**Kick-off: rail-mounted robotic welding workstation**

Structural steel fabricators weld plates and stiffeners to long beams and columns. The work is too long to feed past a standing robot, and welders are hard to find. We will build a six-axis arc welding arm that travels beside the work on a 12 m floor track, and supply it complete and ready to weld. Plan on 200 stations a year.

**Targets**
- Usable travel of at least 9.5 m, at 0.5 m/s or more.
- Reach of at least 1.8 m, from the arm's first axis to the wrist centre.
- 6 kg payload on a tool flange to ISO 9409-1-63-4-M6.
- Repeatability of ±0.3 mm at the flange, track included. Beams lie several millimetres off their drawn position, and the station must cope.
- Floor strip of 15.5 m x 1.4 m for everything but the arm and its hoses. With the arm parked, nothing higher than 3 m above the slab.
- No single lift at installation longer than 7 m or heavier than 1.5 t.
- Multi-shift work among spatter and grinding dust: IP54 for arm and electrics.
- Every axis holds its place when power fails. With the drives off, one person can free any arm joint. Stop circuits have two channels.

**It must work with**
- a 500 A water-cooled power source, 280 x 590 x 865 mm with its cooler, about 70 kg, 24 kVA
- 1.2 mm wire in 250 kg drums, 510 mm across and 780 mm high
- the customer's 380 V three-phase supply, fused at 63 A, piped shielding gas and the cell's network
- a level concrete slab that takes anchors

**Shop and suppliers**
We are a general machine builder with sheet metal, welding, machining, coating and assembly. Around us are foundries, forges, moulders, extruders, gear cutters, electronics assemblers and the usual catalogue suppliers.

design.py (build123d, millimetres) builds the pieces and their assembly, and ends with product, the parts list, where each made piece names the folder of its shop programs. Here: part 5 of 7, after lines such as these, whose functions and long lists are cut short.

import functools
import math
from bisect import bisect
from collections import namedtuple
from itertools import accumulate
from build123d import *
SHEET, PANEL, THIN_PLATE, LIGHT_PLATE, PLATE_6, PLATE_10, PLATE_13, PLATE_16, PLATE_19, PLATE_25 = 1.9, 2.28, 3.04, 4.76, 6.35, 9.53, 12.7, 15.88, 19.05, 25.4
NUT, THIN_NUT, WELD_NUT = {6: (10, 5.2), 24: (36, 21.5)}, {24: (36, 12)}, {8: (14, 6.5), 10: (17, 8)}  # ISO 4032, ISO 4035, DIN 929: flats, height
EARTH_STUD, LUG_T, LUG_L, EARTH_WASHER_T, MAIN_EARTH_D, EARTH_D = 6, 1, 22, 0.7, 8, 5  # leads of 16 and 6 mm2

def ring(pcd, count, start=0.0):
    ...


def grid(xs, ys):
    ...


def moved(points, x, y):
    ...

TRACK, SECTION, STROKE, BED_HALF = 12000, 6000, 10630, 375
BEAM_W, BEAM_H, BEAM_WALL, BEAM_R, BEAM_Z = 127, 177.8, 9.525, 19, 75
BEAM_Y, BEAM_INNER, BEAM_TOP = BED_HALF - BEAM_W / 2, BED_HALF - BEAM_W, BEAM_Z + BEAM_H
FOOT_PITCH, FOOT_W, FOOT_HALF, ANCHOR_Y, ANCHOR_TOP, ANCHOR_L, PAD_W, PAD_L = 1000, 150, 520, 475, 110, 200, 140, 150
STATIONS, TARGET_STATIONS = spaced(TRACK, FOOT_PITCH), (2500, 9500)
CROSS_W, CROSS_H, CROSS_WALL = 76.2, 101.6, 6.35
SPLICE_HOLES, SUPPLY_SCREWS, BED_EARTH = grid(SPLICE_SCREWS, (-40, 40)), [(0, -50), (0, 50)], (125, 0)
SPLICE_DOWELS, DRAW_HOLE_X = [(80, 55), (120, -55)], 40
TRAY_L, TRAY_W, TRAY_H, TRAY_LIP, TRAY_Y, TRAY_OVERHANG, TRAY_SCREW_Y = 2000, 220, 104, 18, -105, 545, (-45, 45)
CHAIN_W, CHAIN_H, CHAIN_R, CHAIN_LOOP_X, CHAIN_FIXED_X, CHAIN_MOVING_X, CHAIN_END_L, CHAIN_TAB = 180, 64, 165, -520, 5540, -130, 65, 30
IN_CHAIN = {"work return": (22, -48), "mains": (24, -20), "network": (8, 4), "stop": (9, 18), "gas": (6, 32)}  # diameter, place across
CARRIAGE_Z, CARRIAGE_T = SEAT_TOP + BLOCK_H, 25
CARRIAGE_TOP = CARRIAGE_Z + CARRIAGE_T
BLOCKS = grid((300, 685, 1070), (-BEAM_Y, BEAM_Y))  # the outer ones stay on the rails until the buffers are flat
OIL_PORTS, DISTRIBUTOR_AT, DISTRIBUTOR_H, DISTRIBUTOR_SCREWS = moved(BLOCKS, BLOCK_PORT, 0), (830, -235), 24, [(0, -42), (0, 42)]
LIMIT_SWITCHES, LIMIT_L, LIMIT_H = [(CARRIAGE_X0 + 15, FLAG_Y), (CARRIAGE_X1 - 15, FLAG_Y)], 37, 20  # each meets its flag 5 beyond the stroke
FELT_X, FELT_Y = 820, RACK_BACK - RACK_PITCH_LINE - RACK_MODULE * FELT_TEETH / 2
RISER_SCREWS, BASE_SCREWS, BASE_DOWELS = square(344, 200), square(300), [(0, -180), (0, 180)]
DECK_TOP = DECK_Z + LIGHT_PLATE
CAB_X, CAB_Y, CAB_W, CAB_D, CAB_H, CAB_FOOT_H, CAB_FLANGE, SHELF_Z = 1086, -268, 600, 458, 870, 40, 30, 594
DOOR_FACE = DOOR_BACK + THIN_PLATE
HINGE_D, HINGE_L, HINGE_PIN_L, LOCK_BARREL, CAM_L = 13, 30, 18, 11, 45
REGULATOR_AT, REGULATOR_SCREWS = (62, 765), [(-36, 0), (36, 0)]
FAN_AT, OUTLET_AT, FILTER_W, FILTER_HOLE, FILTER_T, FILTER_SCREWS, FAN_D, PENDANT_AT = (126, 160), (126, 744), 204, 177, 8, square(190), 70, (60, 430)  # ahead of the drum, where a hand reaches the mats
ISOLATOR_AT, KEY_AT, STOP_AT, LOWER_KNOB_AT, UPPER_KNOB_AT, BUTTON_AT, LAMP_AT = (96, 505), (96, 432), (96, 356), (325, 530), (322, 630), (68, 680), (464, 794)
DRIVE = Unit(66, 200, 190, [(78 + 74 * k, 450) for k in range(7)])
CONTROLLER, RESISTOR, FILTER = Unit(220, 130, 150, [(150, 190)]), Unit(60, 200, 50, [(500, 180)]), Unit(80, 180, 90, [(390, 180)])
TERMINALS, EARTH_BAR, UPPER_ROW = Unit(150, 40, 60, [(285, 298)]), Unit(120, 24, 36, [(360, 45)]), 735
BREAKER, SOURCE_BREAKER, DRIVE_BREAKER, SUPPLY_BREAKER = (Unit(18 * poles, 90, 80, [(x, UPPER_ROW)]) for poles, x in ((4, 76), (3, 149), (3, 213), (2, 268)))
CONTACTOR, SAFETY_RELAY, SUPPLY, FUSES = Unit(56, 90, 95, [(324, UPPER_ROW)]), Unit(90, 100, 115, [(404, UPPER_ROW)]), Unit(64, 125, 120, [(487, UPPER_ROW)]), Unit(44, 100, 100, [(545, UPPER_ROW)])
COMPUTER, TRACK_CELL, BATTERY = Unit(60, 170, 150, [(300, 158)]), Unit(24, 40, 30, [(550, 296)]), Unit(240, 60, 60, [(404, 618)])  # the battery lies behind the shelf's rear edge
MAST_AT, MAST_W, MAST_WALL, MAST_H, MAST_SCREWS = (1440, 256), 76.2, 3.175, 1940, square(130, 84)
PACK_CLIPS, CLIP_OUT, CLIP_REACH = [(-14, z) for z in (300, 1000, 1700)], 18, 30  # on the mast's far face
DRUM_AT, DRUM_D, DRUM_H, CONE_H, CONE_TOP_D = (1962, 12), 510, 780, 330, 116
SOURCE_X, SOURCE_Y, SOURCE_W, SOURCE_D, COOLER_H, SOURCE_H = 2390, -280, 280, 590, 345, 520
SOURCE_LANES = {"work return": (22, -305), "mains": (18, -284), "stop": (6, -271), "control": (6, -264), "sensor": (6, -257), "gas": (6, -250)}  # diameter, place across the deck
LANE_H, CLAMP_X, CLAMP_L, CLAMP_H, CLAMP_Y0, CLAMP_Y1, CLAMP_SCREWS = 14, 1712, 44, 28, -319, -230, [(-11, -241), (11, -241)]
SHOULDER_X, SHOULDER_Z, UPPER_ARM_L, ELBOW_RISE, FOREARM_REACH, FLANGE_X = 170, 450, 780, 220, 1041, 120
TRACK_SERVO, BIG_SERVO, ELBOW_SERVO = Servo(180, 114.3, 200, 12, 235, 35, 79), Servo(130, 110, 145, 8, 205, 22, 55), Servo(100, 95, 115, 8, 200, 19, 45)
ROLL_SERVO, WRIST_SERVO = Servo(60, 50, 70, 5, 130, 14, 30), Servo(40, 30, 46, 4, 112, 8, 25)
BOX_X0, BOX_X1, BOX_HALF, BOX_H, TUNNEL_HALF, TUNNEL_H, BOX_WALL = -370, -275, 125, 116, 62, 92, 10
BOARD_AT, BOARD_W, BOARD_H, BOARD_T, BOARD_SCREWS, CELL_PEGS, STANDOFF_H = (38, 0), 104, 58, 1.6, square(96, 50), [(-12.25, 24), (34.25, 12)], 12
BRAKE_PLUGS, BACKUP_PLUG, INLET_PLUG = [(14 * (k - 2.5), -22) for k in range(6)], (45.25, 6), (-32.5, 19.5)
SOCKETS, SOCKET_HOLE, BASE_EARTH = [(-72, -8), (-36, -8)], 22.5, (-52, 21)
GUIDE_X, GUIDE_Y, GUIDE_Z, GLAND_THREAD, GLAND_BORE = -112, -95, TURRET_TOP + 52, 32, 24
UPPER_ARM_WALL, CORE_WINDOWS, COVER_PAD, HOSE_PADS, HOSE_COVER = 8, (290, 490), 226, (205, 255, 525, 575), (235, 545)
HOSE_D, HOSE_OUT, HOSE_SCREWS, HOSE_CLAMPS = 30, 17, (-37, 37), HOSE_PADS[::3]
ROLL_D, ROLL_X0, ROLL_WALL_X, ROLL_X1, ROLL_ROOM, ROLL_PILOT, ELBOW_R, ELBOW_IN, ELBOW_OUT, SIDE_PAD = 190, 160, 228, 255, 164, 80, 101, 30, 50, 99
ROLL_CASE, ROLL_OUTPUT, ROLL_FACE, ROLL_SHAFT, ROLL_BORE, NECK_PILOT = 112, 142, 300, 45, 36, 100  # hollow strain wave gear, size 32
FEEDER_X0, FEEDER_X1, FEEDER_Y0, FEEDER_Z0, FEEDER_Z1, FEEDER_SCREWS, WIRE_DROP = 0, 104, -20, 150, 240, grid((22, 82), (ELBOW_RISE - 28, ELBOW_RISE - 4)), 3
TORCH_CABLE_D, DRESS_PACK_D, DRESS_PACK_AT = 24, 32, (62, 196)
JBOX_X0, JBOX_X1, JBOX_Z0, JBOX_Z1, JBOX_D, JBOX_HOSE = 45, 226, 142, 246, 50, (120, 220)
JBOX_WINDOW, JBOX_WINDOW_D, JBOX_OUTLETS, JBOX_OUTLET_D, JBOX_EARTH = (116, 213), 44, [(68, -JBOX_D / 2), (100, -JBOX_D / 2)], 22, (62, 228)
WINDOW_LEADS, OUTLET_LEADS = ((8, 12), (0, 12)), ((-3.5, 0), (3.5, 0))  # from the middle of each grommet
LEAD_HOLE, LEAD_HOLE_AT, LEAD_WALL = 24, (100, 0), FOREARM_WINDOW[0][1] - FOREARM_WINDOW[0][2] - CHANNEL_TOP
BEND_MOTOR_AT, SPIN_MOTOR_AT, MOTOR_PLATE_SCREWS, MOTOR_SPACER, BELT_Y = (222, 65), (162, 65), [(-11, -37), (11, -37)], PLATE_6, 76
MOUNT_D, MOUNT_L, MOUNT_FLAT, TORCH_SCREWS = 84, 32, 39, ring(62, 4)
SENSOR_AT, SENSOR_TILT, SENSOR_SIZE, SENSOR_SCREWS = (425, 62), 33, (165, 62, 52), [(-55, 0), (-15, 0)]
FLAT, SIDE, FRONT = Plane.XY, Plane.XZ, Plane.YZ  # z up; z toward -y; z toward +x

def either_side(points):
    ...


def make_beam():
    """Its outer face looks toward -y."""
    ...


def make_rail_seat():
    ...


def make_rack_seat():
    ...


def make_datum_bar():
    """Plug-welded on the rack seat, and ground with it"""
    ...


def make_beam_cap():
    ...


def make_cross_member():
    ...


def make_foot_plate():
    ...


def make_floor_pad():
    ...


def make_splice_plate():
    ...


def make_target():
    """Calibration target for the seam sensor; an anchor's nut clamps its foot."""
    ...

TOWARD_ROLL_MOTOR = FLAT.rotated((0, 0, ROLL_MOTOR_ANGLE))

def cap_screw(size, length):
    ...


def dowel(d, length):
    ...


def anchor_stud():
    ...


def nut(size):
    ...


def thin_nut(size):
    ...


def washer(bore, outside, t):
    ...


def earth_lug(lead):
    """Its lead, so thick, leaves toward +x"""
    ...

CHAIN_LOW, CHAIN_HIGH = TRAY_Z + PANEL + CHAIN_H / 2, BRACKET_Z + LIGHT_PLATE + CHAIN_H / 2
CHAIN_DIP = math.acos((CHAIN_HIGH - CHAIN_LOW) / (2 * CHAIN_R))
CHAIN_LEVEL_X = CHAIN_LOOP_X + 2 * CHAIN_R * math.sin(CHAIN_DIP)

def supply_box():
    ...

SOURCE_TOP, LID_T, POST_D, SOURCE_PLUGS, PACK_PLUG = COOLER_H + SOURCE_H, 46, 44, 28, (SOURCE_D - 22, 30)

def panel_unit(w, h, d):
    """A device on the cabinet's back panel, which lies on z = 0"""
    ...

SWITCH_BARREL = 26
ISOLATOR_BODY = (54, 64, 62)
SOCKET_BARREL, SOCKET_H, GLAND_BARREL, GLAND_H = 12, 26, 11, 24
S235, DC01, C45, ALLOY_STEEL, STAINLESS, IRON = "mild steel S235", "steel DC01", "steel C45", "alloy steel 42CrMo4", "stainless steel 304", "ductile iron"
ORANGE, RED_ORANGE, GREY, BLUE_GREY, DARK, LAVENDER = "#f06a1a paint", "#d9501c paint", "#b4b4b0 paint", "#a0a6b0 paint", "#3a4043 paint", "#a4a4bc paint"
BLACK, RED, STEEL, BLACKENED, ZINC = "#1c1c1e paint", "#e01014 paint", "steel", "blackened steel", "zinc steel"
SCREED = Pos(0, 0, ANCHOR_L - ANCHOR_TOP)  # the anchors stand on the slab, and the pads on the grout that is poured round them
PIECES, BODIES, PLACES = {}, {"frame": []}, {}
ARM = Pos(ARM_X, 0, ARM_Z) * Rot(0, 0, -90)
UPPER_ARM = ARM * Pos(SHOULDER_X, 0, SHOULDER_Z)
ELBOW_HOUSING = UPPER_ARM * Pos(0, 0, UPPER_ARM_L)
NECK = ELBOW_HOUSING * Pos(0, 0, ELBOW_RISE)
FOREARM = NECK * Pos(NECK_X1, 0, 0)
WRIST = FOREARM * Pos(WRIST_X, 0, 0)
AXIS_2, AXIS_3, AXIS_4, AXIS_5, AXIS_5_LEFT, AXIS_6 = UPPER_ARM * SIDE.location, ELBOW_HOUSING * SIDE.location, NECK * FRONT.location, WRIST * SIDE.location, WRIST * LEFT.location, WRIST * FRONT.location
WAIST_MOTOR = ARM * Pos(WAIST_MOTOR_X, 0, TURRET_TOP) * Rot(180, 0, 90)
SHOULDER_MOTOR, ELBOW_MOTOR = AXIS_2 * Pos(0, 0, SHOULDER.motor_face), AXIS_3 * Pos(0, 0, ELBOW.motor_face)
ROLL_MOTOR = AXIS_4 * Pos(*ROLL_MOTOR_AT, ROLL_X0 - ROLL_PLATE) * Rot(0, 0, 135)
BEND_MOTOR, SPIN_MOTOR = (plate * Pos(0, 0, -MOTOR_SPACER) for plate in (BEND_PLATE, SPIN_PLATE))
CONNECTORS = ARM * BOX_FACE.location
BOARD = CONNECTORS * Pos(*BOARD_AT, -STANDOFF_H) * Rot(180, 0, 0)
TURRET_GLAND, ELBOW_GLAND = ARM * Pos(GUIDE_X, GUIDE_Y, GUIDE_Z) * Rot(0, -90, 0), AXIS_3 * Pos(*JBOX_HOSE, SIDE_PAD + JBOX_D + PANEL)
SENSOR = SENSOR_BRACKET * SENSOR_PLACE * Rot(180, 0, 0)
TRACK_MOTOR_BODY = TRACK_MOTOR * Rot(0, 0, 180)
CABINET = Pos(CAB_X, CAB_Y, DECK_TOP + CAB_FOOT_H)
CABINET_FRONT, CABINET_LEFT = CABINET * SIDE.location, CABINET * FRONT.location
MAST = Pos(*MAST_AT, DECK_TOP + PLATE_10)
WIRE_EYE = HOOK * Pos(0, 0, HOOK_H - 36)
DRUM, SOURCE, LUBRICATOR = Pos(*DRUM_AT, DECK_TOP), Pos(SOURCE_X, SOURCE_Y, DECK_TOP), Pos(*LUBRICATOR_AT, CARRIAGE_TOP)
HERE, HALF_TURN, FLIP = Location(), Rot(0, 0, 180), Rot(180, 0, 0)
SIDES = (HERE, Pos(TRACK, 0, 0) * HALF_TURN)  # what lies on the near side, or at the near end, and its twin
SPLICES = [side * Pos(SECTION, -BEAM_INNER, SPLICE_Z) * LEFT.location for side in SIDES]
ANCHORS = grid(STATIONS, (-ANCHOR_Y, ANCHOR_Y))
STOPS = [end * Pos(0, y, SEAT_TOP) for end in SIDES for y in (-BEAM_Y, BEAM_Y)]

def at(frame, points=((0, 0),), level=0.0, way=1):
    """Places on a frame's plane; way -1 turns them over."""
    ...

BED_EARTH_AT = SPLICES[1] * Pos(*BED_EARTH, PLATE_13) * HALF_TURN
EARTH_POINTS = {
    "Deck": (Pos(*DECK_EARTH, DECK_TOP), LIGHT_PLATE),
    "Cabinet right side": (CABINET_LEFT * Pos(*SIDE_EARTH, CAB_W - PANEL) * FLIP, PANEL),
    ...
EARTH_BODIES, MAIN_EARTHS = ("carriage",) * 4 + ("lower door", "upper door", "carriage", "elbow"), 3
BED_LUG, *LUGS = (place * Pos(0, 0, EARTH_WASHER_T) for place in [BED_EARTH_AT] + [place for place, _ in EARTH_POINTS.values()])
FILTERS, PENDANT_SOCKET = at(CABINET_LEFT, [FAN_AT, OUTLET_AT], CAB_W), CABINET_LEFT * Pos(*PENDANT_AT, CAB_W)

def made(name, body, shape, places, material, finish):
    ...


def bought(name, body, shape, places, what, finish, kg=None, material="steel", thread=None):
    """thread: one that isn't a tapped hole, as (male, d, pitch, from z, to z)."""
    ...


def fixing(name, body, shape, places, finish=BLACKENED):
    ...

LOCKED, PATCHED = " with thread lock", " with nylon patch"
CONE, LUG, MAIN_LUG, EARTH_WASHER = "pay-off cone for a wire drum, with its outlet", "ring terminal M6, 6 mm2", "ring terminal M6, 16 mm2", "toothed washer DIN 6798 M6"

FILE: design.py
SWITCH_THREAD = (True, 22, 1, 0, -SWITCH_BARREL)
DEVICES = {"Isolator": (ISOLATOR_AT, THIN_PLATE), "Key switch": (KEY_AT, THIN_PLATE), "Stop button": (STOP_AT, THIN_PLATE), "Reset button": (BUTTON_AT, DOOR_FACE), "Ready lamp": (LAMP_AT, DOOR_FACE)}


def device(name):
    point, level = DEVICES[name]
    return at(CABINET_FRONT, [point], level)


def in_cabinet(name, unit, what, finish, kg):
    return bought(name, "carriage", panel_unit(*unit[:3]), at(CABINET_FRONT, unit.places, -CAB_D), what, finish, kg)


# ================================================================ cables, each as its corners: (body, point)
def via(body, frame, *points):
    return [(body, (SCREED * frame * Pos(*p)).position) for p in points]


def cable(d, corners, finish="black rubber", radius=None):
    """Straight between its corners, and round each with the given radius, or 4.5 diameters, or less where there is no room for it."""
    points = [p for _, p in corners]
    ways, legs = [(b - a).normalized() for a, b in zip(points, points[1:])], [(b - a).length for a, b in zip(points, points[1:])]
    bends = [0] + [math.tan(math.radians(a.get_angle(b)) / 2) for a, b in zip(ways, ways[1:])] + [0]
    room = [0.98 * leg / max(a + b, 0.001) for leg, a, b in zip(legs, bends, bends[1:])]
    marks = [(*corners[0], ways[0])]
    for k in range(1, len(points) - 1):
        reach = bends[k] * min(radius or 4.5 * d, room[k - 1], room[k])
        marks += [(corners[k][0], points[k] - ways[k - 1] * reach, ways[k - 1]), (corners[k][0], points[k] + ways[k] * reach, ways[k])] if reach > 0.5 else [(*corners[k], ways[k])]
    return {"d": d, "finish": finish, "through": [[body, tuple(point), tuple(way)] for body, point, way in marks + [(*corners[-1], ways[-1])]]}


def on_deck(*points):
    return via("carriage", HERE, *points)


def inside(*points):
    return via("carriage", CABINET, *points)


def terminal(unit, way, lead, copy=0, across=0, up=0):
    """Straight out of a device's upper (1) or lower (-1) terminals."""
    x, z = unit.places[copy]
    return inside(*((x + across, CAB_D - unit.d - out, z + way * 0.33 * unit.h + up) for out in (0, lead)))


def to_relay(slot_number, level=440):
    """Up through the shelf, and into one of the twelve lower terminals of the safety relay."""
    row, across = slot_number // 6, 9.5 * (slot_number % 6 - 2.5)
    return inside((SAFETY_RELAY.places[0][0] + across, 200 - 14 * row, level)) + terminal(SAFETY_RELAY, -1, CAB_D - SAFETY_RELAY.d - 200 + 14 * row, across=across, up=9 * row - 4.5)[::-1]


def plug(body, motor, servo, which, lead, across=0):
    """Straight into a motor's plug for power and brake (0) or encoder (1)."""
    return via(body, motor, *((-0.625 * servo.flange - out, across, -(0.74, 0.92)[which] * servo.length) for out in (lead, 0)))


def behind(point, lead, face=THIN_PLATE, body="carriage"):
    """Straight out of the back of a device in the front or in a door."""
    return via(body, CABINET, *((point[0], SWITCH_BARREL + 22 - face + out, point[1]) for out in (0, lead)))


def past_hinge(door, top, out):
    """From a door into the cabinet, in a hanging loop that lets it open."""
    return via(door, CABINET, (490, 30 + out, top - 50)) + inside((490, 30 + out, top - 190), (490 + out, 110 + out, top - 190), (490 + out, 110 + out, top - 50))


def isolator(across, up, lead):
    return inside(*((ISOLATOR_AT[0] + across, ISOLATOR_BODY[2] + out, ISOLATOR_AT[1] + up) for out in (0, lead)))


def from_lug(lug, lead, d=EARTH_D, body="carriage"):
    return via(body, lug, (LUG_L, 0, d / 2), (LUG_L + lead, 0, d / 2))


LANE_Z, LOW_LANE_Z, UNDER = DECK_TOP + LANE_H, DECK_TOP + 3, LANE_H - CAB_FOOT_H
PLUGS_X, PLUGS_Y = SOURCE_X - (SOURCE_W + SOURCE_PLUGS) / 2, SOURCE_Y + POST_D + 66
IN_TUBE = {"power": (-8, -6), "signal": (4, -13), "brake": (13, -5), "waist": (-10, 9), "waist encoder": (-18, 0), "shoulder": (2, 5), "shoulder encoder": (12, 8)}
IN_GLAND = {"power": (-5, 0), "signal": (6, 4), "brake": (5, -6)}


def through_chain(name, lane, onward, finish="black rubber"):
    """From the supply box up through the feed tray, round the chain, and along its lane through the riser."""
    d, side = IN_CHAIN[name]
    y, box_y = TRAY_Y + side, 165 + side
    bed = cable(d, via("frame", HERE, (SECTION - 45, box_y, 150), (5832 - side, box_y, 150), (5832 - side, y, 130), (5700 - side / 2, y, CHAIN_LOW), (CHAIN_FIXED_X, y, CHAIN_LOW)), finish, 76)
    loop = [["carriage", tuple((SCREED * Pos(CHAIN_LOOP_X + CHAIN_R * math.sin(a), y, CHAIN_LOW + CHAIN_R * (1 + math.cos(a)))).position), (math.cos(a), 0, -math.sin(a))] for a in (-math.pi, -math.pi / 2, 0, CHAIN_DIP)]
    carriage = cable(d, on_deck((CHAIN_LEVEL_X, y, CHAIN_HIGH), (10, y, CHAIN_HIGH), (170, lane, LANE_Z)) + onward, radius=3.3 * d)
    return {**bed, "through": bed["through"] + loop + carriage["through"]}


def to_source(name, x, rise):
    """Along the deck's front wall, through the clamp, and into a plug of the power source."""
    _, lane = SOURCE_LANES[name]
    return on_deck((x, lane, LANE_Z), (1900, lane, LANE_Z), (2080, lane, DECK_TOP + rise), (PLUGS_X, lane, DECK_TOP + rise), (PLUGS_X, PLUGS_Y, DECK_TOP + rise))


def through_waist(lead, top, core=(0, 0)):
    """Half round the hollow of the base, and up the harness tube; core: its place in a bundle. Nothing grips it between socket and turret, so that the twist spreads over a metre."""
    x, y = moved([IN_TUBE[lead]], *core)[0]
    loop = [(-130 + y / 2, -y), (-60 + y / 2, 105 - y), (110 - y, 105 - y), (110 - y, y), (x, y)]
    return via("carriage", ARM, *((*p, 35 + x) for p in loop)) + via("turret", ARM, (x, y, top))


def to_hose(lead, core=(0, 0)):
    (x, _), (u, v) = moved([IN_TUBE[lead], IN_GLAND[lead]], *core)
    return through_waist(lead, GUIDE_Z + v, core) + via("turret", ARM, (x - 18, GUIDE_Y + u, GUIDE_Z + v), (GUIDE_X - GLAND_H, GUIDE_Y + u, GUIDE_Z + v))


def to_waist_motor(which, core=(0, 0), across=0):
    lead = ("waist", "waist encoder")[which]
    return (through_waist(lead, 300, core) + via("turret", ARM, (IN_TUBE[lead][0] - 20 + core[0], 130 + 10 * which + core[1], 380 + 40 * which))
            + plug("turret", WAIST_MOTOR, BIG_SERVO, which, 50, across))


def to_shoulder_motor(which, core=(0, 0), across=0):
    return through_waist(("shoulder", "shoulder encoder")[which], 350 + 20 * which, core) + plug("turret", SHOULDER_MOTOR, BIG_SERVO, which, 60, across)


def from_board(point, u, v):
    """Out of a plug of the brake board, and into the bundle that runs through the base's tunnel."""
    return via("carriage", BOARD, (*point, BOARD_T + 6), (*point, 30)) + via("carriage", ARM, (BOX_X1 - 22, -v - 20, 48 + u))


def to_arm(socket, y, x):
    """From a socket of the base, along the trough, and in under the cabinet."""
    u, v = SOCKETS[socket]
    return via("carriage", CONNECTORS, (u, v, THIN_PLATE + SOCKET_H), (u, v, 104 + 20 * socket)) + on_deck((560, y + 70, 600), (660, y, 580), (760, y, 475), (x - 140, y, 475), (x - 50, y, 585), (x, 275, 585), (x, 245, LANE_Z), (x, 120, LANE_Z))


def from_socket(socket, pin, lead):
    u, v = moved(SOCKETS, *pin)[socket]
    return via("carriage", CONNECTORS, (u, v, THIN_PLATE - SOCKET_BARREL), (u, v, -lead))


def in_base(socket, y, z=40, pin=(0, 0)):
    return from_socket(socket, pin, 26) + via("carriage", ARM, (BOX_X1 - 24, y, z))


def on_elbow(*points):
    return via("elbow", ELBOW_HOUSING, *points)


def from_gland(x, z, *leads):
    return via("elbow", ELBOW_GLAND, *((x, z, -GLAND_BARREL - lead) for lead in (0, *leads)))


def through_outlet(outlet, lead, top, low):
    """Down out of the junction box."""
    x, y = moved(OUTLET_LEADS, *JBOX_OUTLETS[outlet])[lead]
    return on_elbow((x, y - SIDE_PAD, top), (x, y - SIDE_PAD, low))


def through_roll(lead, y):
    """Out of the junction box's window, and over the torch cable through the bore of axis 4."""
    x, z = moved(WINDOW_LEADS, *JBOX_WINDOW)[lead]
    return on_elbow((x, -SIDE_PAD, z)) + via("elbow", NECK, (x, y, 12), (ROLL_FACE - 20, y, 12)) + via("forearm", FOREARM, (-30, y, 12), (LEAD_HOLE_AT[0] + y, y, 12))


def oil_line(outlet, *points):
    x, y = DISTRIBUTOR_AT[0], DISTRIBUTOR_AT[1] + 10 * (outlet - 3)
    return cable(4, on_deck((x, y, CARRIAGE_TOP + DISTRIBUTOR_H), (x, y, CARRIAGE_TOP + DISTRIBUTOR_H + 16), *points), "#e0d8a0 plastic")


def to_block(block, side):
    """Into the fitting over a block, from the near (-1) or the far end (1)."""
    x, y = OIL_PORTS[block]
    return [(x + side * out, y, CARRIAGE_TOP + 6) for out in (30, 5)]


def from_the_mast(y, z, up):
    """Through the swing arm's eye, and in a hanging loop, which the arm takes up as it reaches out, to the back of the feeder."""
    return (via("swing arm", WIRE_EYE, (300, 0, up), (-420 - up, 0, up)) + on_deck((990 - 2 * up, 260, 1300 - 2 * up), (400 + y, 560 + 2 * up, 1300 - 2 * up))
            + on_elbow((-520, y, z), (FEEDER_X0 - 14, y, z)))


GREEN_CABLE, BLUE_HOSE, GREY_CABLE, GREEN_YELLOW = "#2c7c3c plastic", "#3060c0 plastic", "#787878 plastic", "#a8c020 plastic"
PHASES = (-1, 0, 1)
SUPPLY_CABLES = [
    through_chain("work return", -40, on_deck((1000, -40, LANE_Z + 4), (1100, -40, LANE_Z + 4)) + to_source("work return", 1290, 130)),
    through_chain("mains", -14, inside((130, 254, UNDER), (130, 254, 200), (100, 160, 380)) + isolator(4, -14, 98)[::-1]),
    through_chain("network", 5, inside((112, 275, UNDER)) + terminal(CONTROLLER, -1, 33, across=-38)[::-1], GREEN_CABLE),
    through_chain("stop", 16, inside((126, 286, UNDER), (126, 286, 90), (150, 130, 130), (360, 150, 330)) + to_relay(0), GREY_CABLE),
    through_chain("gas", 26, inside((104, 294, UNDER), (104, 294, 60), (60, 200, 300), (50, 110, 520), (50, 100, REGULATOR_AT[1] - 4), (0, REGULATOR_AT[0], REGULATOR_AT[1] - 4)), BLUE_HOSE),
]

MAINS_CABLES = [
    *(cable(8, isolator(4 + 12 * k, 18, 48) + inside((90 + 14 * k, 110, 705)) + terminal(BREAKER, -1, 60, across=14 * k)[::-1]) for k in PHASES),
    *(cable(8, terminal(first, 1, 40, across=8 * k + 4, up=7 * k) + terminal(second, 1, 40, across=8 * k - 4, up=7 * k)[::-1]) for first, second in ((BREAKER, SOURCE_BREAKER), (SOURCE_BREAKER, DRIVE_BREAKER)) for k in PHASES),
    *(cable(6, terminal(DRIVE_BREAKER, 1, 30, across=8 * k + 4, up=7 * k) + terminal(SUPPLY_BREAKER, 1, 30, across=8 * k, up=7 * k)[::-1]) for k in (-1, 1)),
    cable(18, terminal(SOURCE_BREAKER, -1, 240) + inside((170, 138, 330), (200, 190, 160), (200, 190, UNDER)) + to_source("mains", 1350, 100), radius=58),
    cable(12, terminal(DRIVE_BREAKER, -1, 75) + terminal(CONTACTOR, -1, 60, across=-8)[::-1]),
    cable(12, terminal(CONTACTOR, 1, 240, across=-8) + inside((320, 110, 420), (390, 110, 240)) + terminal(FILTER, 1, 60)[::-1]),
    cable(12, terminal(FILTER, -1, 140) + inside((490, 228, 250), (522, 170, 420)) + terminal(DRIVE, 1, 98, 6, up=7)[::-1]),
    *(cable(12, terminal(DRIVE, 1, 40, k, up=7) + terminal(DRIVE, 1, 40, k + 1, up=-7)[::-1]) for k in range(6)),
    cable(8, terminal(RESISTOR, 1, 180) + terminal(DRIVE, -1, 40, 6, -14, 8)[::-1]),
    *(cable(d, terminal(TERMINALS, 1, 165, across=14 * k - 41 + across / 2) + terminal(DRIVE, -1, 35, k, across, 6)[::-1]) for k in range(6) for d, across in ((9 if k < 2 else 7, 0), (4, 14))),
    cable(7, terminal(SUPPLY_BREAKER, -1, 90) + inside((290, 288, 650), (450, 288, 650)) + terminal(SUPPLY, -1, 50, across=-10)[::-1]),
]
CONTROL_CABLES = [
    cable(8, terminal(SUPPLY, 1, 40) + terminal(FUSES, 1, 60, across=6)[::-1], GREY_CABLE),
    cable(6, terminal(FUSES, 1, 90, across=-6) + terminal(SAFETY_RELAY, 1, 75, across=22)[::-1], GREY_CABLE),
    cable(6, terminal(FUSES, -1, 120, across=8) + inside((553, 238, 560)) + terminal(DRIVE, 1, 30, 6, 16, 12)[::-1], GREY_CABLE),
    cable(6, terminal(FUSES, -1, 200) + inside((470, 140, 480), (200, 160, 233)) + terminal(CONTROLLER, 1, 60, across=50)[::-1], GREY_CABLE),
    cable(6, terminal(FUSES, -1, 185, across=-8) + inside((470, 160, 470), (310, 170, 214)) + terminal(COMPUTER, 1, 40, across=10)[::-1], GREY_CABLE),
    cable(4, terminal(FUSES, -1, 40, across=-8, up=-6) + terminal(BATTERY, 1, 70, across=65)[::-1], GREY_CABLE),
    cable(5, terminal(COMPUTER, 1, 25, across=-10) + terminal(CONTROLLER, 1, 25, across=62)[::-1], GREEN_CABLE),
    cable(5, terminal(CONTROLLER, 1, 70, across=-60) + terminal(DRIVE, -1, 30, 0, -14, -10)[::-1], GREEN_CABLE),
    *(cable(5, terminal(DRIVE, -1, 20, k, 14, -10) + terminal(DRIVE, -1, 20, k + 1, -14, -10)[::-1], GREEN_CABLE) for k in range(6)),
    cable(4, terminal(CONTROLLER, -1, 25, across=62) + inside((470, 283, 160), (490, FAN_AT[0] + 20, FAN_AT[1]), (CAB_W - FAN_D, FAN_AT[0] + 20, FAN_AT[1])), GREY_CABLE),
    cable(6, terminal(CONTROLLER, -1, 95, across=50) + inside((226, 200, UNDER)) + to_source("control", 1400, 54), GREY_CABLE),
    cable(6, terminal(COMPUTER, -1, 60) + inside((238, 206, 70), (238, 206, UNDER)) + to_source("sensor", 1420, 38), GREEN_CABLE),
    cable(5, via("carriage", PENDANT_SOCKET, (0, -4, -SOCKET_BARREL), (0, -4, -120)) + inside((180, 110, 233)) + terminal(CONTROLLER, 1, 60, across=30)[::-1], GREEN_CABLE),
]
STOP_CABLES = [
    cable(6, terminal(SAFETY_RELAY, 1, 30, across=-22) + terminal(CONTACTOR, 1, 50, across=10)[::-1], GREY_CABLE),
    cable(4, terminal(BATTERY, 1, 83, across=40) + terminal(SAFETY_RELAY, 1, 28, across=25, up=-6)[::-1], GREY_CABLE),
    cable(7, terminal(CONTACTOR, -1, 170, across=10) + inside((334, 193, 311)) + terminal(TERMINALS, 1, 60, across=44)[::-1], GREY_CABLE),
    cable(5, terminal(DRIVE, 1, 70, 0, -14, 12) + inside((100, 198, 560), (330, 200, 560)) + to_relay(1, 560), GREY_CABLE),
    *(cable(5, terminal(DRIVE, 1, 20, k, 14, 12) + terminal(DRIVE, 1, 20, k + 1, -14, 12)[::-1], GREY_CABLE) for k in range(6)),
    cable(5, terminal(CONTROLLER, 1, 130, across=10) + inside((370, 178, 370)) + to_relay(2), GREY_CABLE),
    cable(6, (inside((250, 180, 120), (216, 176, 70), (216, 176, UNDER)) + to_source("stop", 1375, 74))[::-1] + to_relay(3, 330), GREY_CABLE),
    cable(5, via("carriage", PENDANT_SOCKET, (0, 4, -SOCKET_BARREL), (0, 4, -100)) + to_relay(11, 450), GREY_CABLE),
    *(cable(d, behind(point, 35) + inside((330, 90 + 10 * k, 440)) + to_relay(6 + k, 480), GREY_CABLE) for k, (d, point) in enumerate(((6, KEY_AT), (5, STOP_AT)))),
    *(cable(4, behind(point, 20, DOOR_FACE, "upper door") + via("upper door", CABINET, (440, 60 + 6 * k, 850), (490, 40 + 6 * k, 850)) + past_hinge("upper door", 830, 10 + 6 * k)
            + terminal(SAFETY_RELAY, 1, 110, across=8 * k - 4)[::-1], GREY_CABLE) for k, point in enumerate((BUTTON_AT, LAMP_AT))),
]
DECK_LUG, SIDE_LUG, BACK_LUG, FRONT_LUG, LOWER_LUG, UPPER_LUG, BASE_LUG, JBOX_LUG = LUGS
EARTH_LEADS = [
    cable(MAIN_EARTH_D, from_lug(BED_LUG, 20, MAIN_EARTH_D, "frame") + via("frame", HERE, (SECTION - 65, 222, 172), (SECTION - 45, 222, 172)), GREEN_YELLOW),
    cable(MAIN_EARTH_D, isolator(-16, 0, 40) + inside((70, 110, 53), (342, 120, 53)) + terminal(EARTH_BAR, 1, 60, across=-18)[::-1], GREEN_YELLOW),
    cable(MAIN_EARTH_D, from_lug(DECK_LUG, 76, MAIN_EARTH_D) + inside((112, 385, -35), (112, 385, 45)) + terminal(EARTH_BAR, 1, 37, across=-32)[::-1], GREEN_YELLOW),
    cable(MAIN_EARTH_D, from_lug(SIDE_LUG, 28, MAIN_EARTH_D) + terminal(EARTH_BAR, 1, 32, across=30)[::-1], GREEN_YELLOW),
    cable(MAIN_EARTH_D, from_lug(BACK_LUG, 26, MAIN_EARTH_D) + inside((460, 380, 37)) + terminal(EARTH_BAR, -1, 42, across=30)[::-1], GREEN_YELLOW),
    cable(EARTH_D, from_lug(FRONT_LUG, 16) + inside((150, 40, 140), (342, 40, 37)) + terminal(EARTH_BAR, -1, 60, across=-18)[::-1], GREEN_YELLOW),
    cable(EARTH_D, from_lug(LOWER_LUG, 16, body="lower door") + past_hinge("lower door", 300, 0) + inside((490, 110, 290), (440, 110, 290), (378, 110, 37)) + terminal(EARTH_BAR, -1, 60, across=18)[::-1], GREEN_YELLOW),
    cable(EARTH_D, from_lug(UPPER_LUG, 16, body="upper door") + past_hinge("upper door", 800, 0) + inside((490, 110, 780), (450, 90, 780), (450, 90, 360), (362, 100, 53)) + terminal(EARTH_BAR, 1, 60, across=2)[::-1], GREEN_YELLOW),
    cable(EARTH_D, from_lug(BASE_LUG, 16) + via("carriage", CONNECTORS, (-88, 21, -40)) + from_socket(0, (-8, -4), 40)[::-1], GREEN_YELLOW),
    cable(EARTH_D, from_lug(JBOX_LUG, 26, body="elbow") + on_elbow((100, -SIDE_PAD - 10, 165)) + from_gland(-8, -2, 24)[::-1], GREEN_YELLOW),
]
CARRIAGE_CABLES = [
    cable(12, plug("carriage", TRACK_MOTOR_BODY, TRACK_SERVO, 0, 55)[::-1] + on_deck((825, 120, 520), (850, 50, LANE_Z + 4)) + inside((205, 318, -24), (300, 210, 110), (470, 190, 300)) + terminal(DRIVE, -1, 78, 6, up=6)[::-1]),
    cable(6, plug("carriage", TRACK_MOTOR_BODY, TRACK_SERVO, 1, 70)[::-1] + on_deck((850, 130, 520), (870, 63, LANE_Z)) + inside((218, 331, -28), (315, 230, 90), (550, 290, 283)) + terminal(TRACK_CELL, -1, 40)[::-1]),
    cable(6, terminal(TRACK_CELL, 1, 185) + terminal(DRIVE, -1, 25, 6, 14, 6)[::-1]),
    cable(5, via("carriage", LUBRICATOR, (66, 40, 100), (120, 40, 100)) + on_deck((870, -56, LOW_LANE_Z)) + inside((172, 212, 3 - CAB_FOOT_H)) + terminal(CONTROLLER, -1, 96, across=22)[::-1]),
    *(cable(4, on_deck((x, y, CARRIAGE_TOP + LIMIT_H), (x, y, CARRIAGE_TOP + LIMIT_H + 20), *way, (870 + 8 * k, -62 - 5 * k, LOW_LANE_Z))
            + inside((160 - 8 * k, 206 - 5 * k, 3 - CAB_FOOT_H), (160 - 8 * k, 206 - 5 * k, 100 + 8 * k), (420 + 8 * k, 150, 300)) + to_relay(4 + k), GREY_CABLE)
      for k, ((x, y), way) in enumerate(zip(LIMIT_SWITCHES, (((560, -190, 398), (590, -130, 398), (770, -120, 430)), ((870, -170, 398), (860, -130, 432)))))),
    cable(18, to_arm(0, 352, 1240) + inside((154, 250, 100), (154, 230, 200), (250, 230, 285)) + terminal(TERMINALS, -1, 60, across=-35)[::-1], radius=58),
    cable(14, to_arm(1, 376, 1270) + inside((186, 250, 100), (200, 250, 180), (290, 250, 285)) + terminal(TERMINALS, -1, 60, across=5)[::-1], radius=46),
    cable(6, inside((0, REGULATOR_AT[0], REGULATOR_AT[1] + 4), (64, 100, REGULATOR_AT[1] + 4), (62, 125, 520), (74, 180, 300), (246, 224, 60), (246, 224, UNDER)) + to_source("gas", 1440, 22), BLUE_HOSE),
]
OIL_LINES = [
    cable(4, via("carriage", LUBRICATOR, (66, -30, 14), (110, -30, 14)) + on_deck((DISTRIBUTOR_AT[0] - 12, DISTRIBUTOR_AT[1] - 27, CARRIAGE_TOP + 14)), "#e0d8a0 plastic"),
    oil_line(0, (790, -318, 386), (600, -318, 380), *to_block(0, 1)),
    oil_line(1, (800, -300, 398), *to_block(2, 1)),
    oil_line(2, (900, -290, 398), *to_block(4, -1)),
    oil_line(3, (758, -180, 398), (758, 290, 398), (700, 316, 386), (560, 316, 380), *to_block(1, 1)),
    oil_line(4, (766, -175, 398), (766, 260, 398), (790, 311, 385), *to_block(3, 1)),
    oil_line(5, (774, -170, 398), (774, 230, 398), (860, 311, 385), *to_block(5, -1)),
    oil_line(6, (782, -165, 398), (782, 170, 398), (FELT_X, FELT_Y, 398), (FELT_X, FELT_Y, CARRIAGE_Z + 18)),
]
WIRE_Z, BOARD_CORES = ELBOW_RISE - WIRE_DROP, ring(4, 6)
ARM_CABLES = [
    cable(12, in_base(0, 34) + to_hose("power")),
    cable(8, in_base(1, 20) + to_hose("signal")),
    cable(7, from_socket(1, (-3, -6), 56) + via("carriage", BOARD, (*INLET_PLUG, 44), (*INLET_PLUG, BOARD_T + 8)), GREY_CABLE),
    *(cable(2, from_board(point, *core) + to_hose("brake", core), GREY_CABLE) for point, core in zip(BRAKE_PLUGS[2:] + [BACKUP_PLUG], BOARD_CORES[2:] + [(0, 0)])),
    *(cable(d, in_base(k, 30 - 20 * k, 26, (0, -7)) + to_waist_motor(k)) for k, d in enumerate((9, 5))),
    *(cable(d, in_base(k, 30 - 24 * k, 54, (0, 7)) + to_shoulder_motor(k)) for k, d in enumerate((9, 5))),
    # The brakes of axes 1 and 2, and the cell's branches to their encoders, are tied to those motors' own leads
    cable(2, from_board(BRAKE_PLUGS[0], *BOARD_CORES[0]) + to_waist_motor(0, (0, 9), 10), GREY_CABLE, 40),
    cable(2, from_board(BRAKE_PLUGS[1], *BOARD_CORES[1]) + to_shoulder_motor(0, (-7, 0), 10), GREY_CABLE, 40),
    cable(2, from_board(moved([BACKUP_PLUG], -2, 0)[0], -4, 0) + to_waist_motor(1, (1, -7), -8), GREY_CABLE, 22),
    cable(2, from_board(moved([BACKUP_PLUG], 2, 0)[0], 4, 0) + to_shoulder_motor(1, (4, 0), -8), GREY_CABLE, 22),
    # The harness hose has the slack at the elbow to bend on more than three diameters over the whole range of axis 3
    cable(HOSE_D, via("turret", TURRET_GLAND, (0, 0, GLAND_H)) + via("turret", ARM, (-260, GUIDE_Y, GUIDE_Z), (-202, -272, 215), (0, -245, 250))
          + via("upper arm", UPPER_ARM, (0, -COVER_PAD - HOSE_OUT, 90), (0, -COVER_PAD - HOSE_OUT, UPPER_ARM_L - 150)) + on_elbow((-50, -280, 70), (JBOX_HOSE[0], -340, JBOX_HOSE[1])) + via("elbow", ELBOW_GLAND, (0, 0, GLAND_H))),
    *(cable(d, from_gland(6 * k - 1, k - 8, 19) + through_outlet(0, k, 182 - 8 * k, 116) + on_elbow((-40 - 10 * k, 40, 120), (-105, 138 + 36 * k, 70)) + plug("elbow", ELBOW_MOTOR, ELBOW_SERVO, k, 40)) for k, d in enumerate((6, 4))),
    *(cable(4, from_gland(9, 5 * k - 3, 16) + through_outlet(1, 1 - k, 166 + 6 * k, 124) + on_elbow((60 - 22 * k, -40, 118)) + plug("elbow", ROLL_MOTOR, ROLL_SERVO, k, 30)) for k in (0, 1)),
    cable(6, from_gland(3, 8, 10) + through_roll(0, -3.1) + via("forearm", FOREARM, (96, 2, 65)) + plug("forearm", SPIN_MOTOR, WRIST_SERVO, 0, 20)),
    cable(6, from_gland(-4, 7, 10) + through_roll(1, 3.1) + via("forearm", FOREARM, (104, 4, 98), (190, 27, 94), (BEND_MOTOR_AT[0] - 23, 27, BEND_MOTOR_AT[1] + 4))),
    # The torch cable hangs under the arch with the length that axis 5 takes up at either end of its range
    cable(TORCH_CABLE_D, on_elbow((FEEDER_X1 + 5, 0, WIRE_Z), (ROLL_FACE - 20, 0, WIRE_Z)) + via("forearm", FOREARM, (70, 0, -WIRE_DROP), (250, 0, -158))
          + via("wrist", WRIST, (-60, 0, 0), (FLANGE_X + MOUNT_L + 43, 0, 0))),
    cable(5, via("flange", WRIST, (FLANGE_X + MOUNT_L + 70, 14, 35), (FLANGE_X + MOUNT_L + 70, 30, 75)) + via("flange", SENSOR, *((-SENSOR_SIZE[0] / 2 - out, 14, SENSOR_SIZE[2] / 2) for out in (60, 22)))),
    # The dress pack and the wire's conduit
    cable(DRESS_PACK_D, via("carriage", SOURCE, (-SOURCE_W / 2 - SOURCE_PLUGS, *PACK_PLUG), (-640, *PACK_PLUG))
          + via("carriage", MAST * Pos(MAST_W / 2 + CLIP_OUT + 2, PACK_CLIPS[0][0] + CLIP_REACH), (0, 0, 20), (0, 0, 1850)) + from_the_mast(*DRESS_PACK_AT, -6), radius=170),
    cable(8, via("carriage", DRUM, (0, 0, DRUM_H + CONE_H + 46), (0, 0, 2000)) + from_the_mast(0, WIRE_Z, 16), "#d8d8d8 plastic", 300),
]
DC_LINK = [cable(7, terminal(DRIVE, 1, 24, k, 14, -10) + terminal(DRIVE, 1, 24, k + 1, -14, -10)[::-1]) for k in range(6)]  # from drive to drive
CABLES = SUPPLY_CABLES + MAINS_CABLES + CONTROL_CABLES + STOP_CABLES + EARTH_LEADS + CARRIAGE_CABLES + OIL_LINES + ARM_CABLES + DC_LINK


# ================================================================ joints and steps of assembly
UP, DOWN, TO_FAR_END, TO_NEAR_END, TO_BACK, TO_FRONT = (0, 0, 1), (0, 0, -1), (1, 0, 0), (-1, 0, 0), (0, 1, 0), (0, -1, 0)
ARM_RIGHT, ARM_LEFT = TO_NEAR_END, TO_FAR_END


def every(names):
    """All copies of the pieces named; a name with its number is that copy."""
    found = []
    for name, _, number in (entry.partition("-") for entry in names.split(", ")):
        name = next(name + lock for lock in ("", LOCKED, PATCHED) if name + lock in PLACES)
        found += [f"{name}-{k}" for k in ([number] if number else range(1, len(PLACES[name]) + 1))]
    return found


def heading(place, way=UP):
    return tuple(round(v, 6) for v in (place * Pos(*way)).position - place.position)


def hinge(name, on, moves, place, span=None, **more):
    return {"name": name, "type": "hinge", "on": on, "moves": moves, "at": tuple((SCREED * place).position), "axis": heading(place), **({"range": span} if span else {}), **more}


def joined(how, first, second):
    """Each copy of the first with the one copy of the second, or with its own."""
    first, second = every(first), every(second)
    return [[a, b, how] for a, b in zip(first, second * len(first))]


def start(names):
    return [{"put": every(names)}]


def put(names, way, travel):
    return [{"put": every(names), "from": way, "travel": travel}]


def singly(names, way, travel):
    return [step for copy in every(names) for step in put(copy, way, travel)]


def led(names, *moves):
    return [{"put": every(names), "path": moves}]


def wound(names, how="wound"):
    return [{"put": every(names), "in_place": how}]


def fitted(names, travel=60, way=UP):
    """Each copy comes along an axis of its own, as a screw does."""
    ways = {}
    for copy in every(names):
        name, number = copy.rsplit("-", 1)
        ways.setdefault(heading(PLACES[name][int(number) - 1], way), []).append(copy)
    return [{"put": batch, "from": toward, "travel": travel} for toward, batch in ways.items()]


def aside(name, steps, way, travel=None):
    return [{"group": name, "steps": steps}, {"put": ["@" + name], **({"from": way, "travel": travel} if travel else {"path": way})}]


def earth_steps(sheet):
    k = list(EARTH_POINTS).index(sheet) + 1
    lug = f"Main earth lug-{k}" if k <= MAIN_EARTHS else f"Earth lug-{k - MAIN_EARTHS}"
    return fitted(f"Earth stud-{k}", 20, DOWN) + fitted(f"Earth washer-{k}", 20) + fitted(lug, 20) + fitted(f"Earth nut-{k}", 20)


SECTIONS = [("Beam-1", "Beam-4", "Rail seat-1", "Rack seat-2", "Datum bar-2", "Beam cap-1, Beam cap-2", range(1, 7)), ("Beam-2", "Beam-3", "Rail seat-2", "Rack seat-1", "Datum bar-1", "Beam cap-4, Beam cap-3", range(7, 13))]


def numbered(name, numbers):
    return ", ".join(f"{name}-{k}" for k in numbers)


def section_welds(near, far, rail_seat, rack_seat, datum, caps, stations):
    across = numbered("Cross member", stations) + ", " + numbered("Foot plate", stations)
    return joined("weld", across, near) + joined("weld", across, far) + joined("weld", f"{rail_seat}, {rack_seat}, {caps}", f"{near}, {far}") + joined("weld", datum, rack_seat)


def section_steps(near, far, rail_seat, rack_seat, datum, caps, stations):
    steps = start(near) + put(numbered("Cross member", stations), TO_BACK, 20) + put(far, TO_BACK, 20) + put(numbered("Foot plate", stations), DOWN, 20) + put(f"{rail_seat}, {rack_seat}", UP, 20) + put(datum, UP, 20) + fitted(caps, 30, DOWN)
    return aside(f"bed section with {near}", steps, UP, 80)


def bed_order():
    feed_tray = start("Feed tray") + fitted("Tray nut", 20)
    stops = [step for k in range(1, len(STOPS) + 1) for step in aside(f"end stop {k}", start(f"Stop foot-{k}") + put(f"Stop post-{k}", UP, 20) + put(numbered("Stop dowel", (2 * k - 1, 2 * k)), DOWN, 20), UP, 100)]
    return (start("Floor pad") + put("Anchor stud", UP, 130) + put("Pad nut", UP, 110) + put("Levelling nut", UP, 90) + section_steps(*SECTIONS[0]) + section_steps(*SECTIONS[1]) + put("Target", UP, 50) + put("Lock nut", UP, 50)
            + fitted("Splice plate", 20) + fitted("Splice dowel, Splice screw") + fitted("Supply box", 20) + fitted("Supply box screw") + fitted("Bed earth washer", 20) + fitted("Bed earth lug", 20) + fitted("Bed earth screw", 20)
            + put("Long chain tray, Chain tray", UP, 130) + aside("feed tray", feed_tray, UP, 130) + put("Glide bar", UP, 110) + fitted("Tray screw", 20) + put("Rail", UP, 20) + put("Middle rail", UP, 40) + fitted("Rail screw") + put("Rail strip", UP, 20)
            + singly("Rack", UP, 40) + fitted("Rack screw")
            + [step for k in (5, 3, 1) for step in put(numbered("Guide block", (k, k + 1)), TO_NEAR_END, BLOCKS[k][0])] + stops + fitted("Stop screw", 40) + fitted("Buffer", 18.5)
            + put("Limit flag", UP, 130) + fitted("Flag screw", 20))


def carriage_order():
    ribbed = start("Carriage plate") + put("Carriage cross rib", DOWN, 20) + put("Carriage rib", DOWN, 60)
    plate = ribbed + put("Felt pinion axle, Felt pinion", DOWN, 30) + put("Pinion guard", DOWN, 80) + fitted("Guard screw, Block pin, Oil fitting", 30) + fitted("Limit switch") + fitted("Limit switch nut", 20)
    drive = start("Drive plate") + put("Gearbox case, Gearbox output, Gearbox input", UP, 110) + fitted("Gearbox screw") + put("Rack pinion", DOWN, 60) + fitted("Pinion washer", 20) + fitted("Rack pinion screw", 30)
    riser = start("Riser foot") + singly("Riser wall, Riser top", UP, 200) + put("Outrigger", TO_BACK, 60) + singly("Post, Post plate", UP, 20) + put("Post gusset", TO_FRONT, 40) + fitted("Outrigger plug", 70)
    bracket = start("Chain bracket") + fitted("Bracket nut", 20)
    floor = start("Deck") + fitted("Deck weld nut, Deck nut", 20) + put("Mast pad", DOWN, 20) + earth_steps("Deck")
    deck = start("Deck spine") + put("Deck foot", DOWN, 20) + put("Deck rib", UP, 60) + aside("deck floor", floor, UP, 20) + fitted("Spine plug, Rib plug", 100)
    return (aside("carriage plate", plate, UP, 110) + fitted("Block screw") + aside("travel drive", drive, UP, 100) + fitted("Drive plate screw") + put("Track motor, Track motor rotor", UP, 90) + fitted("Track motor screw")
            + put("Lubricator tank, Lubricator pump", UP, 20) + put("Oil distributor", UP, 20) + fitted("Lubricator screw, Distributor screw")
            + aside("riser", riser, UP, 300) + fitted("Riser screw") + put("Chain spacer", UP, 20) + aside("chain bracket", bracket, UP, 20) + fitted("Chain bracket screw", 70)
            + aside("deck", deck, UP, 20) + fitted("Deck screw") + put("Cable duct", UP, 20) + fitted("Duct screw", 20) + put("Cable clamp", UP, 70) + fitted("Cable clamp screw", 70) + put("Cable trough", TO_BACK, 20) + fitted("Trough screw", 20))


def cabinet_order():
    devices = "Servo drive, Damped servo drive, Motion controller, Braking resistor, Mains filter, Terminal strip, Earth bar, Breaker, Source breaker, Drive breaker, Supply breaker, Contactor, Safety relay, Power supply, Fuse block, Vision computer, Track encoder battery, Release battery"
    back = start("Cabinet back") + earth_steps("Cabinet back") + put(devices, TO_FRONT, 20) + fitted("Device screw", 20)
    left, right = start("Cabinet left side") + fitted("Left side nut", 10), start("Cabinet right side") + fitted("Right side nut, Filter nut", 10) + earth_steps("Cabinet right side")
    roof = start("Cabinet roof") + fitted("Roof weld nut", 20)
    case = (start("Cabinet floor") + aside("left side", left, UP, 20) + put("Cabinet shelf, Cabinet rib", TO_FAR_END, 40) + aside("right side", right, TO_FAR_END, 40) + aside("roof", roof, UP, 20) + fitted("Cabinet eye bolt", 30)
            + put("Cable entry grommet", UP, 20) + fitted("Entry screw", 20) + fitted("Pendant socket", 20) + fitted("Pendant socket nut", 20, DOWN)
            + put("Cabinet hatch, Gas regulator, Blanking plug", TO_NEAR_END, 20) + fitted("Hatch screw, Regulator screw", 20) + aside("back panel", back, TO_BACK, 220) + fitted("Back screw", 20))
    upper, lower = (start(f"{door} door") + put(numbered("Hinge socket", hinges), TO_FRONT, 20) + earth_steps(f"{door} door") + put(f"{door} gasket", TO_BACK, 20) for door, hinges in (("Upper", (1, 2)), ("Lower", (3, 4))))
    front = (start("Cabinet front") + put("Hinge pin", TO_FRONT, 20) + earth_steps("Cabinet front") + aside("lower door", lower, [(0, 0, HINGE_PIN_L + 1), (0, -40, 0)]) + aside("upper door", upper, [(0, 0, HINGE_PIN_L + 1), (0, -40, 0)])
             + put("Isolator, Key switch, Stop button, Reset button, Ready lamp, Door handle", TO_FRONT, 60) + put("Lock housing-1, Lock knob-1", TO_FRONT, 30) + put("Lock housing-2, Lock knob-2", TO_FRONT, 30)
             + put("Isolator body, Ring nut, Lock nut ring", TO_BACK, 60) + put("Lock cam", TO_BACK, 20) + fitted("Cam screw, Handle screw", 20))
    over_wall = [(0, -12, 0), (0, 0, 24), (0, -120, 0)]
    return (put("Cabinet foot", UP, 20) + aside("cabinet", case, UP, 80) + led("Cabinet screw", (0, 0, 80), (0, -480, 0)) + fitted("Cabinet fan, Outlet filter", 80) + fitted("Fan screw", 20)
            + aside("cabinet front", front, over_wall) + fitted("Front screw", 20))


def equipment_order():
    swing = (start("Swing hub") + put("Swing arm", TO_FRONT, 20) + put("Conduit hook", UP, 20) + fitted("Conduit grommet, Swing arm plug", 30) + put("Pivot bearing inner ring-1, Pivot bearing outer ring-1", DOWN, 20) + put("Pivot bearing inner ring-2, Pivot bearing outer ring-2", UP, 20))
    mast = start("Mast foot") + singly("Mast, Mast cap, Mast pivot", UP, 20) + aside("swing arm", swing, UP, 100) + put("Pivot cap", UP, 20) + fitted("Pack clip", 20) + fitted("Pivot screw, Pack clip screw")
    return (aside("mast", mast, UP, 1000) + fitted("Mast screw", 30) + put("Drum cleat", UP, 20) + fitted("Cleat screw", 20) + put("Wire drum", UP, 80) + put("Drum cone, Cone outlet", UP, 30) + put("Drum ring-1", TO_BACK, 280) + put("Drum ring-2", TO_FRONT, 280)
            + put("Power source, Power source lid, Power source panel, Cooler lid, Cooler panel", UP, 150) + fitted("Power source screw", 20))


def motor_steps(name, seal, gear, set_screw, way):
    return start(f"{name}, {name} rotor") + (wound(seal, "opened") if seal else []) + put(gear, way, 70) + fitted(set_screw, 30)


def reducer_steps(name, k):
    reducer = start(f"{name} reducer case, {name} reducer output") + wound(f"{name} case seal", "opened") + fitted(f"Hub dowel-{k}", 30)
    stop = start(f"{name} stop") + fitted(f"{name} stop pad", 20)
    return aside(f"{name.lower()} reducer", reducer, ARM_RIGHT, 30) + aside(f"{name.lower()} stop", stop, ARM_RIGHT, 60) + fitted(f"{name} case screw, {name} stop screw")


def wrist_motor_steps(name, k):
    way = (ARM_RIGHT, ARM_LEFT)[k]
    steps = (start(f"{name} motor, {name} motor rotor") + singly(f"Wrist motor spacer-{k + 1}, Wrist motor plate-{k + 1}", way, 30) + fitted(numbered("Wrist motor screw", range(4 * k + 1, 4 * k + 5)), 20)
             + put(f"{name} motor pulley", way, 20) + fitted(f"{name} motor set screw", 20))
    return aside(f"{name.lower()} motor", steps, way, 130)


def forearm_steps():
    bend = start("Bend reducer case, Bend reducer output, Bend wave generator") + fitted("Wrist dowel", 20)
    hub = start("Mitre hub") + put("Ear bearing inner ring, Ear bearing outer ring", ARM_RIGHT, 20)
    spin = start("Spin reducer case, Spin reducer output, Spin wave generator") + aside("mitre hub", hub, ARM_RIGHT, 30) + singly("Mitre shim-1, Driving mitre gear", ARM_RIGHT, 30) + fitted("Driving gear screw", 30)
    flange = start("Tool flange") + put("Flange dowel", TO_FRONT, 20) + put("Spindle bearing outer ring-2, Spindle bearing inner ring-2", TO_BACK, 100)
    spindle = (start("Spindle case") + put("Spindle bearing outer ring-1, Spindle bearing inner ring-1", TO_BACK, 20) + put("Spindle shim", TO_FRONT, 20)
               + aside("tool flange", flange, TO_FRONT, 100) + singly("Mitre shim-2, Driven mitre gear", TO_BACK, 30) + fitted("Driven gear screw", 30))
    return (put("Forearm", TO_FRONT, 20) + fitted("Forearm screw", 50) + put("Lead grommet", DOWN, 20) + put("Wrist housing", TO_FRONT, 120) + aside("bend reducer", bend, ARM_RIGHT, 40) + fitted("Bend case screw", 20) + fitted("Wrist screw", 120)
            + aside("spin reducer", spin, ARM_LEFT, 60) + fitted("Spin case screw", 20) + aside("spindle", spindle, TO_FRONT, 50) + fitted("Spindle case screw", 80)
            + wrist_motor_steps("Bend", 0) + wrist_motor_steps("Spin", 1) + put("Bend pulley", ARM_RIGHT, 20) + put("Spin pulley", ARM_LEFT, 20)
            + fitted("Bend pulley set screw, Spin pulley set screw", 20) + wound("Bend belt, Spin belt") + fitted("Motor plate screw", 20) + put("Right cover", ARM_RIGHT, 30) + put("Left cover", ARM_LEFT, 30) + fitted("Side cover screw", 40))


def elbow_steps():
    roll = start("Roll reducer case, Roll reducer output, Roll wave generator") + aside("neck", start("Neck") + fitted("Neck dowel", 60), TO_FRONT, 60) + fitted("Neck screw", 60) + put("Roll pulley", TO_BACK, 30) + fitted("Roll pulley screw", 20)
    roll_motor = start("Roll motor plate") + put("Roll motor, Roll motor rotor", TO_BACK, 40) + fitted("Roll motor screw", 30) + put("Roll motor pulley", TO_FRONT, 30) + fitted("Roll motor set screw", 20)
    box = start("Junction box") + fitted("Junction box nut", 20) + earth_steps("Junction box") + fitted("Window grommet, Outlet grommet", 20)
    feeder = start("Feeder bracket") + put("Wire feeder", ARM_RIGHT, 20) + fitted("Feeder screw", 30)
    lid = start("Junction box lid") + put("Elbow gland", ARM_RIGHT, 20) + put("Elbow gland nut", ARM_LEFT, 20)
    return (start("Elbow housing") + fitted("Elbow grease plug, Elbow dowel, Roll dowel, Roll lid dowel", 20) + reducer_steps("Elbow", 2)
            + aside("elbow motor", motor_steps("Elbow motor", "Elbow motor seal", "Elbow input gear", "Elbow gear set screw", ARM_RIGHT), ARM_LEFT, 130) + fitted("Elbow motor screw", 30)
            + aside("roll reducer", roll, TO_FRONT, 100) + fitted("Roll case screw", 120) + aside("roll motor", roll_motor, TO_BACK, 40) + wound("Roll belt") + fitted("Roll plate screw", 20)
            + aside("roll lid", start("Roll lid") + put("Roll lid gasket", heading(AXIS_4 * TOWARD_ROLL_MOTOR.location, TO_FAR_END), 20), TO_BACK, 20) + fitted("Roll lid screw", 20) + put("Roll sleeve", TO_BACK, 170) + fitted("Roll sleeve screw", 20)
            + aside("junction box", box, ARM_RIGHT, 20) + fitted("Junction box screw", 20) + aside("junction box lid", lid, ARM_RIGHT, 60) + fitted("Lid screw", 20) + aside("wire feeder", feeder, ARM_LEFT, 130) + fitted("Feeder bracket screw", 20) + forearm_steps())


def arm_order():
    reducer = start("Waist reducer case, Waist reducer carrier, Centre gear") + wound("Waist case seal", "opened") + put("Tube seal", DOWN, 50)
    base = start("Base") + fitted("Waist dowel", 30)
    tube = start("Harness tube") + wound("Tube ring", "opened")
    connectors = (start("Connector plate") + earth_steps("Connector plate") + fitted("Harness socket", 20) + fitted("Socket nut", 20, DOWN) + fitted("Release button", 20)
                  + fitted("Board standoff", 20) + fitted("Standoff screw", 20) + fitted("Brake board", 20) + fitted("Board screw", 20))
    arm = (start("Turret") + fitted("Turret dowel, Waist stop bush", 30) + fitted("Waist stop screw", 80)
           + aside("waist reducer", reducer, DOWN, 60) + fitted("Waist case screw") + aside("base", base, DOWN, 100) + fitted("Waist carrier screw", 80) + aside("harness tube", tube, UP, 160) + fitted("Harness tube screw", 20)
           + aside("connector plate", connectors, TO_BACK, 40) + fitted("Connector plate screw", 20) + put("Hose guide", UP, 20) + fitted("Hose guide screw", 20) + fitted("Turret gland", 20) + fitted("Turret gland nut", 20, DOWN) + fitted("Lifting eye, Grease plug", 30)
           + aside("waist motor", motor_steps("Waist motor", "Motor seal-1", "Motor pinion", "Motor pinion set screw", DOWN), UP, 70) + fitted("Waist motor screw", 40)
           + reducer_steps("Shoulder", 1)
           + aside("shoulder motor", motor_steps("Shoulder motor", "Motor seal-2", "Shoulder input gear", "Shoulder gear set screw", ARM_RIGHT), ARM_LEFT, 140) + fitted("Shoulder motor screw", 40)
           + put("Upper arm", ARM_RIGHT, 60) + put("Shoulder clamp ring", ARM_RIGHT, 60) + fitted("Shoulder hub screw", 70)
           + aside("elbow and forearm", elbow_steps(), ARM_LEFT, 40) + put("Elbow clamp ring", ARM_RIGHT, 60) + fitted("Elbow hub screw") + put("Hose cover, Hose clamp", ARM_RIGHT, 20) + fitted("Hose cover screw, Hose clamp screw", 20))
    return put("Base dowel, Base diamond pin", UP, 20) + aside("arm", arm, UP, 30) + [step for k, (x, _) in enumerate(BASE_SCREWS, 1) for step in led(f"Base screw-{k}", (0, 0, 130), heading(ARM, (2 * x, 0, 0)))]


def finishing_order():
    return (put("Torch mount", TO_FRONT, 20) + fitted("Torch mount screw", 50)
            + put("Shock sensor, Torch neck, Nozzle holder, Gas nozzle", TO_FRONT, 20) + fitted("Shock sensor screw", 200) + put("Sensor bracket", ARM_LEFT, 20) + fitted("Sensor bracket screw", 20) + put("Seam sensor", ARM_LEFT, 20) + fitted("Seam sensor screw", 18)
            + put("Near end plate", DOWN, 20) + put("Far end plate", TO_FAR_END, 20) + fitted("End plate screw", 30) + put("Tray cap", UP, 80) + fitted("Tray cap screw", 20)
            + wound("Cable chain, Cable chain loop, Fixed chain end, Moving chain end", "threaded") + fitted("Fixed end screw, Moving end screw", 20)
            + put("Target hood", UP, 260) + fitted("Hood", 220, TO_FRONT) + fitted("Hood screw", 20) + fitted("Rail cover, Short rail cover", 70, TO_FRONT) + fitted("Cover screw", 20))

if __name__ == "__main__":
    assembly = Compound(children=[
        *made("Beam", "frame", make_beam(), [side * Pos(x, -BEAM_Y, BEAM_Z + BEAM_H / 2) for side in SIDES for x in (0, SECTION)], S235, GREY),  # Beam
        *made("Rail seat", "frame", make_rail_seat(), at(HERE, grid((0, SECTION), (-BEAM_Y,)), BEAM_TOP), S235, GREY),  # Rail seat
        *made("Rack seat", "frame", make_rack_seat(), at(SIDES[1], grid((0, SECTION), (-BEAM_Y,)), BEAM_TOP), S235, GREY),  # Rack seat
        *made("Datum bar", "frame", make_datum_bar(), at(SIDES[1], grid((0, SECTION), (-BEAM_Y,)), BEAM_TOP + PLATE_25), S235, GREY),  # Datum bar
        *made("Beam cap", "frame", make_beam_cap(), [end * Pos(0, y, BEAM_Z + BEAM_H / 2) * FRONT.location for end in SIDES for y in (-BEAM_Y, BEAM_Y)], S235, GREY),  # Beam cap
        *made("Cross member", "frame", make_cross_member(), at(HERE, grid(STATIONS, (0,)), BEAM_Z + CROSS_H / 2), S235, GREY),  # Cross member
        *made("Foot plate", "frame", make_foot_plate(), at(HERE, grid(STATIONS, (0,)), BEAM_Z - PLATE_19), S235, GREY),  # Foot plate
        *made("Floor pad", "frame", make_floor_pad(), at(HERE, ANCHORS), S235, GREY),  # Floor pad
        *fixing("Anchor stud", "frame", anchor_stud(), at(HERE, ANCHORS, ANCHOR_TOP), ZINC),  # Anchor stud
        *fixing("Pad nut", "frame", thin_nut(24), at(HERE, ANCHORS, PLATE_16), ZINC),  # Pad nut
        *fixing("Levelling nut", "frame", nut(24), at(HERE, ANCHORS, BEAM_Z - PLATE_19 - NUT[24][1]), ZINC),  # Levelling nut
        *fixing("Lock nut", "frame", nut(24), [Pos(x, y, BEAM_Z + LIGHT_PLATE * (x in TARGET_STATIONS and y < 0)) for x, y in ANCHORS], ZINC),  # Lock nut
        *made("Target", "frame", make_target(), at(HERE, grid(TARGET_STATIONS, (-ANCHOR_Y,)), BEAM_Z), S235, "#77797c paint"),  # Target
        *made("Splice plate", "frame", make_splice_plate(), SPLICES, S235, GREY),  # Splice plate
        *fixing("Splice dowel", "frame", dowel(10, 20), [p for splice in SPLICES for p in at(splice, either_side(SPLICE_DOWELS), -9)], STEEL),  # Splice dowel
        *fixing("Splice screw", "frame", cap_screw(8, 25), [p for splice in SPLICES for p in at(splice, either_side(SPLICE_HOLES), PLATE_13)]),  # Splice screw
        *bought("Supply box", "frame", supply_box(), SPLICES[1] * Pos(0, 0, PLATE_13), "terminal box for 380 V mains, earth and network, and for the two-channel circuit of gate and floor stop buttons, with a socket for the work lead and a gas coupling", "#c8c8c8 plastic", 1.5, "PC"),  # Supply box
        *fixing("Supply box screw", "frame", cap_screw(6, 16), at(SPLICES[1], SUPPLY_SCREWS, PLATE_13 + 4)),  # Supply box screw
        *bought("Bed earth washer", "frame", washer(6.4, 11, EARTH_WASHER_T), BED_EARTH_AT, EARTH_WASHER, ZINC, 0.0004),  # Bed earth washer
        *bought("Bed earth lug", "frame", earth_lug(MAIN_EARTH_D), BED_LUG, MAIN_LUG, "copper", 0.008, "copper"),  # Bed earth lug
        *fixing("Bed earth screw", "frame", cap_screw(6, 12), BED_LUG * Pos(0, 0, LUG_T), ZINC),  # Bed earth screw
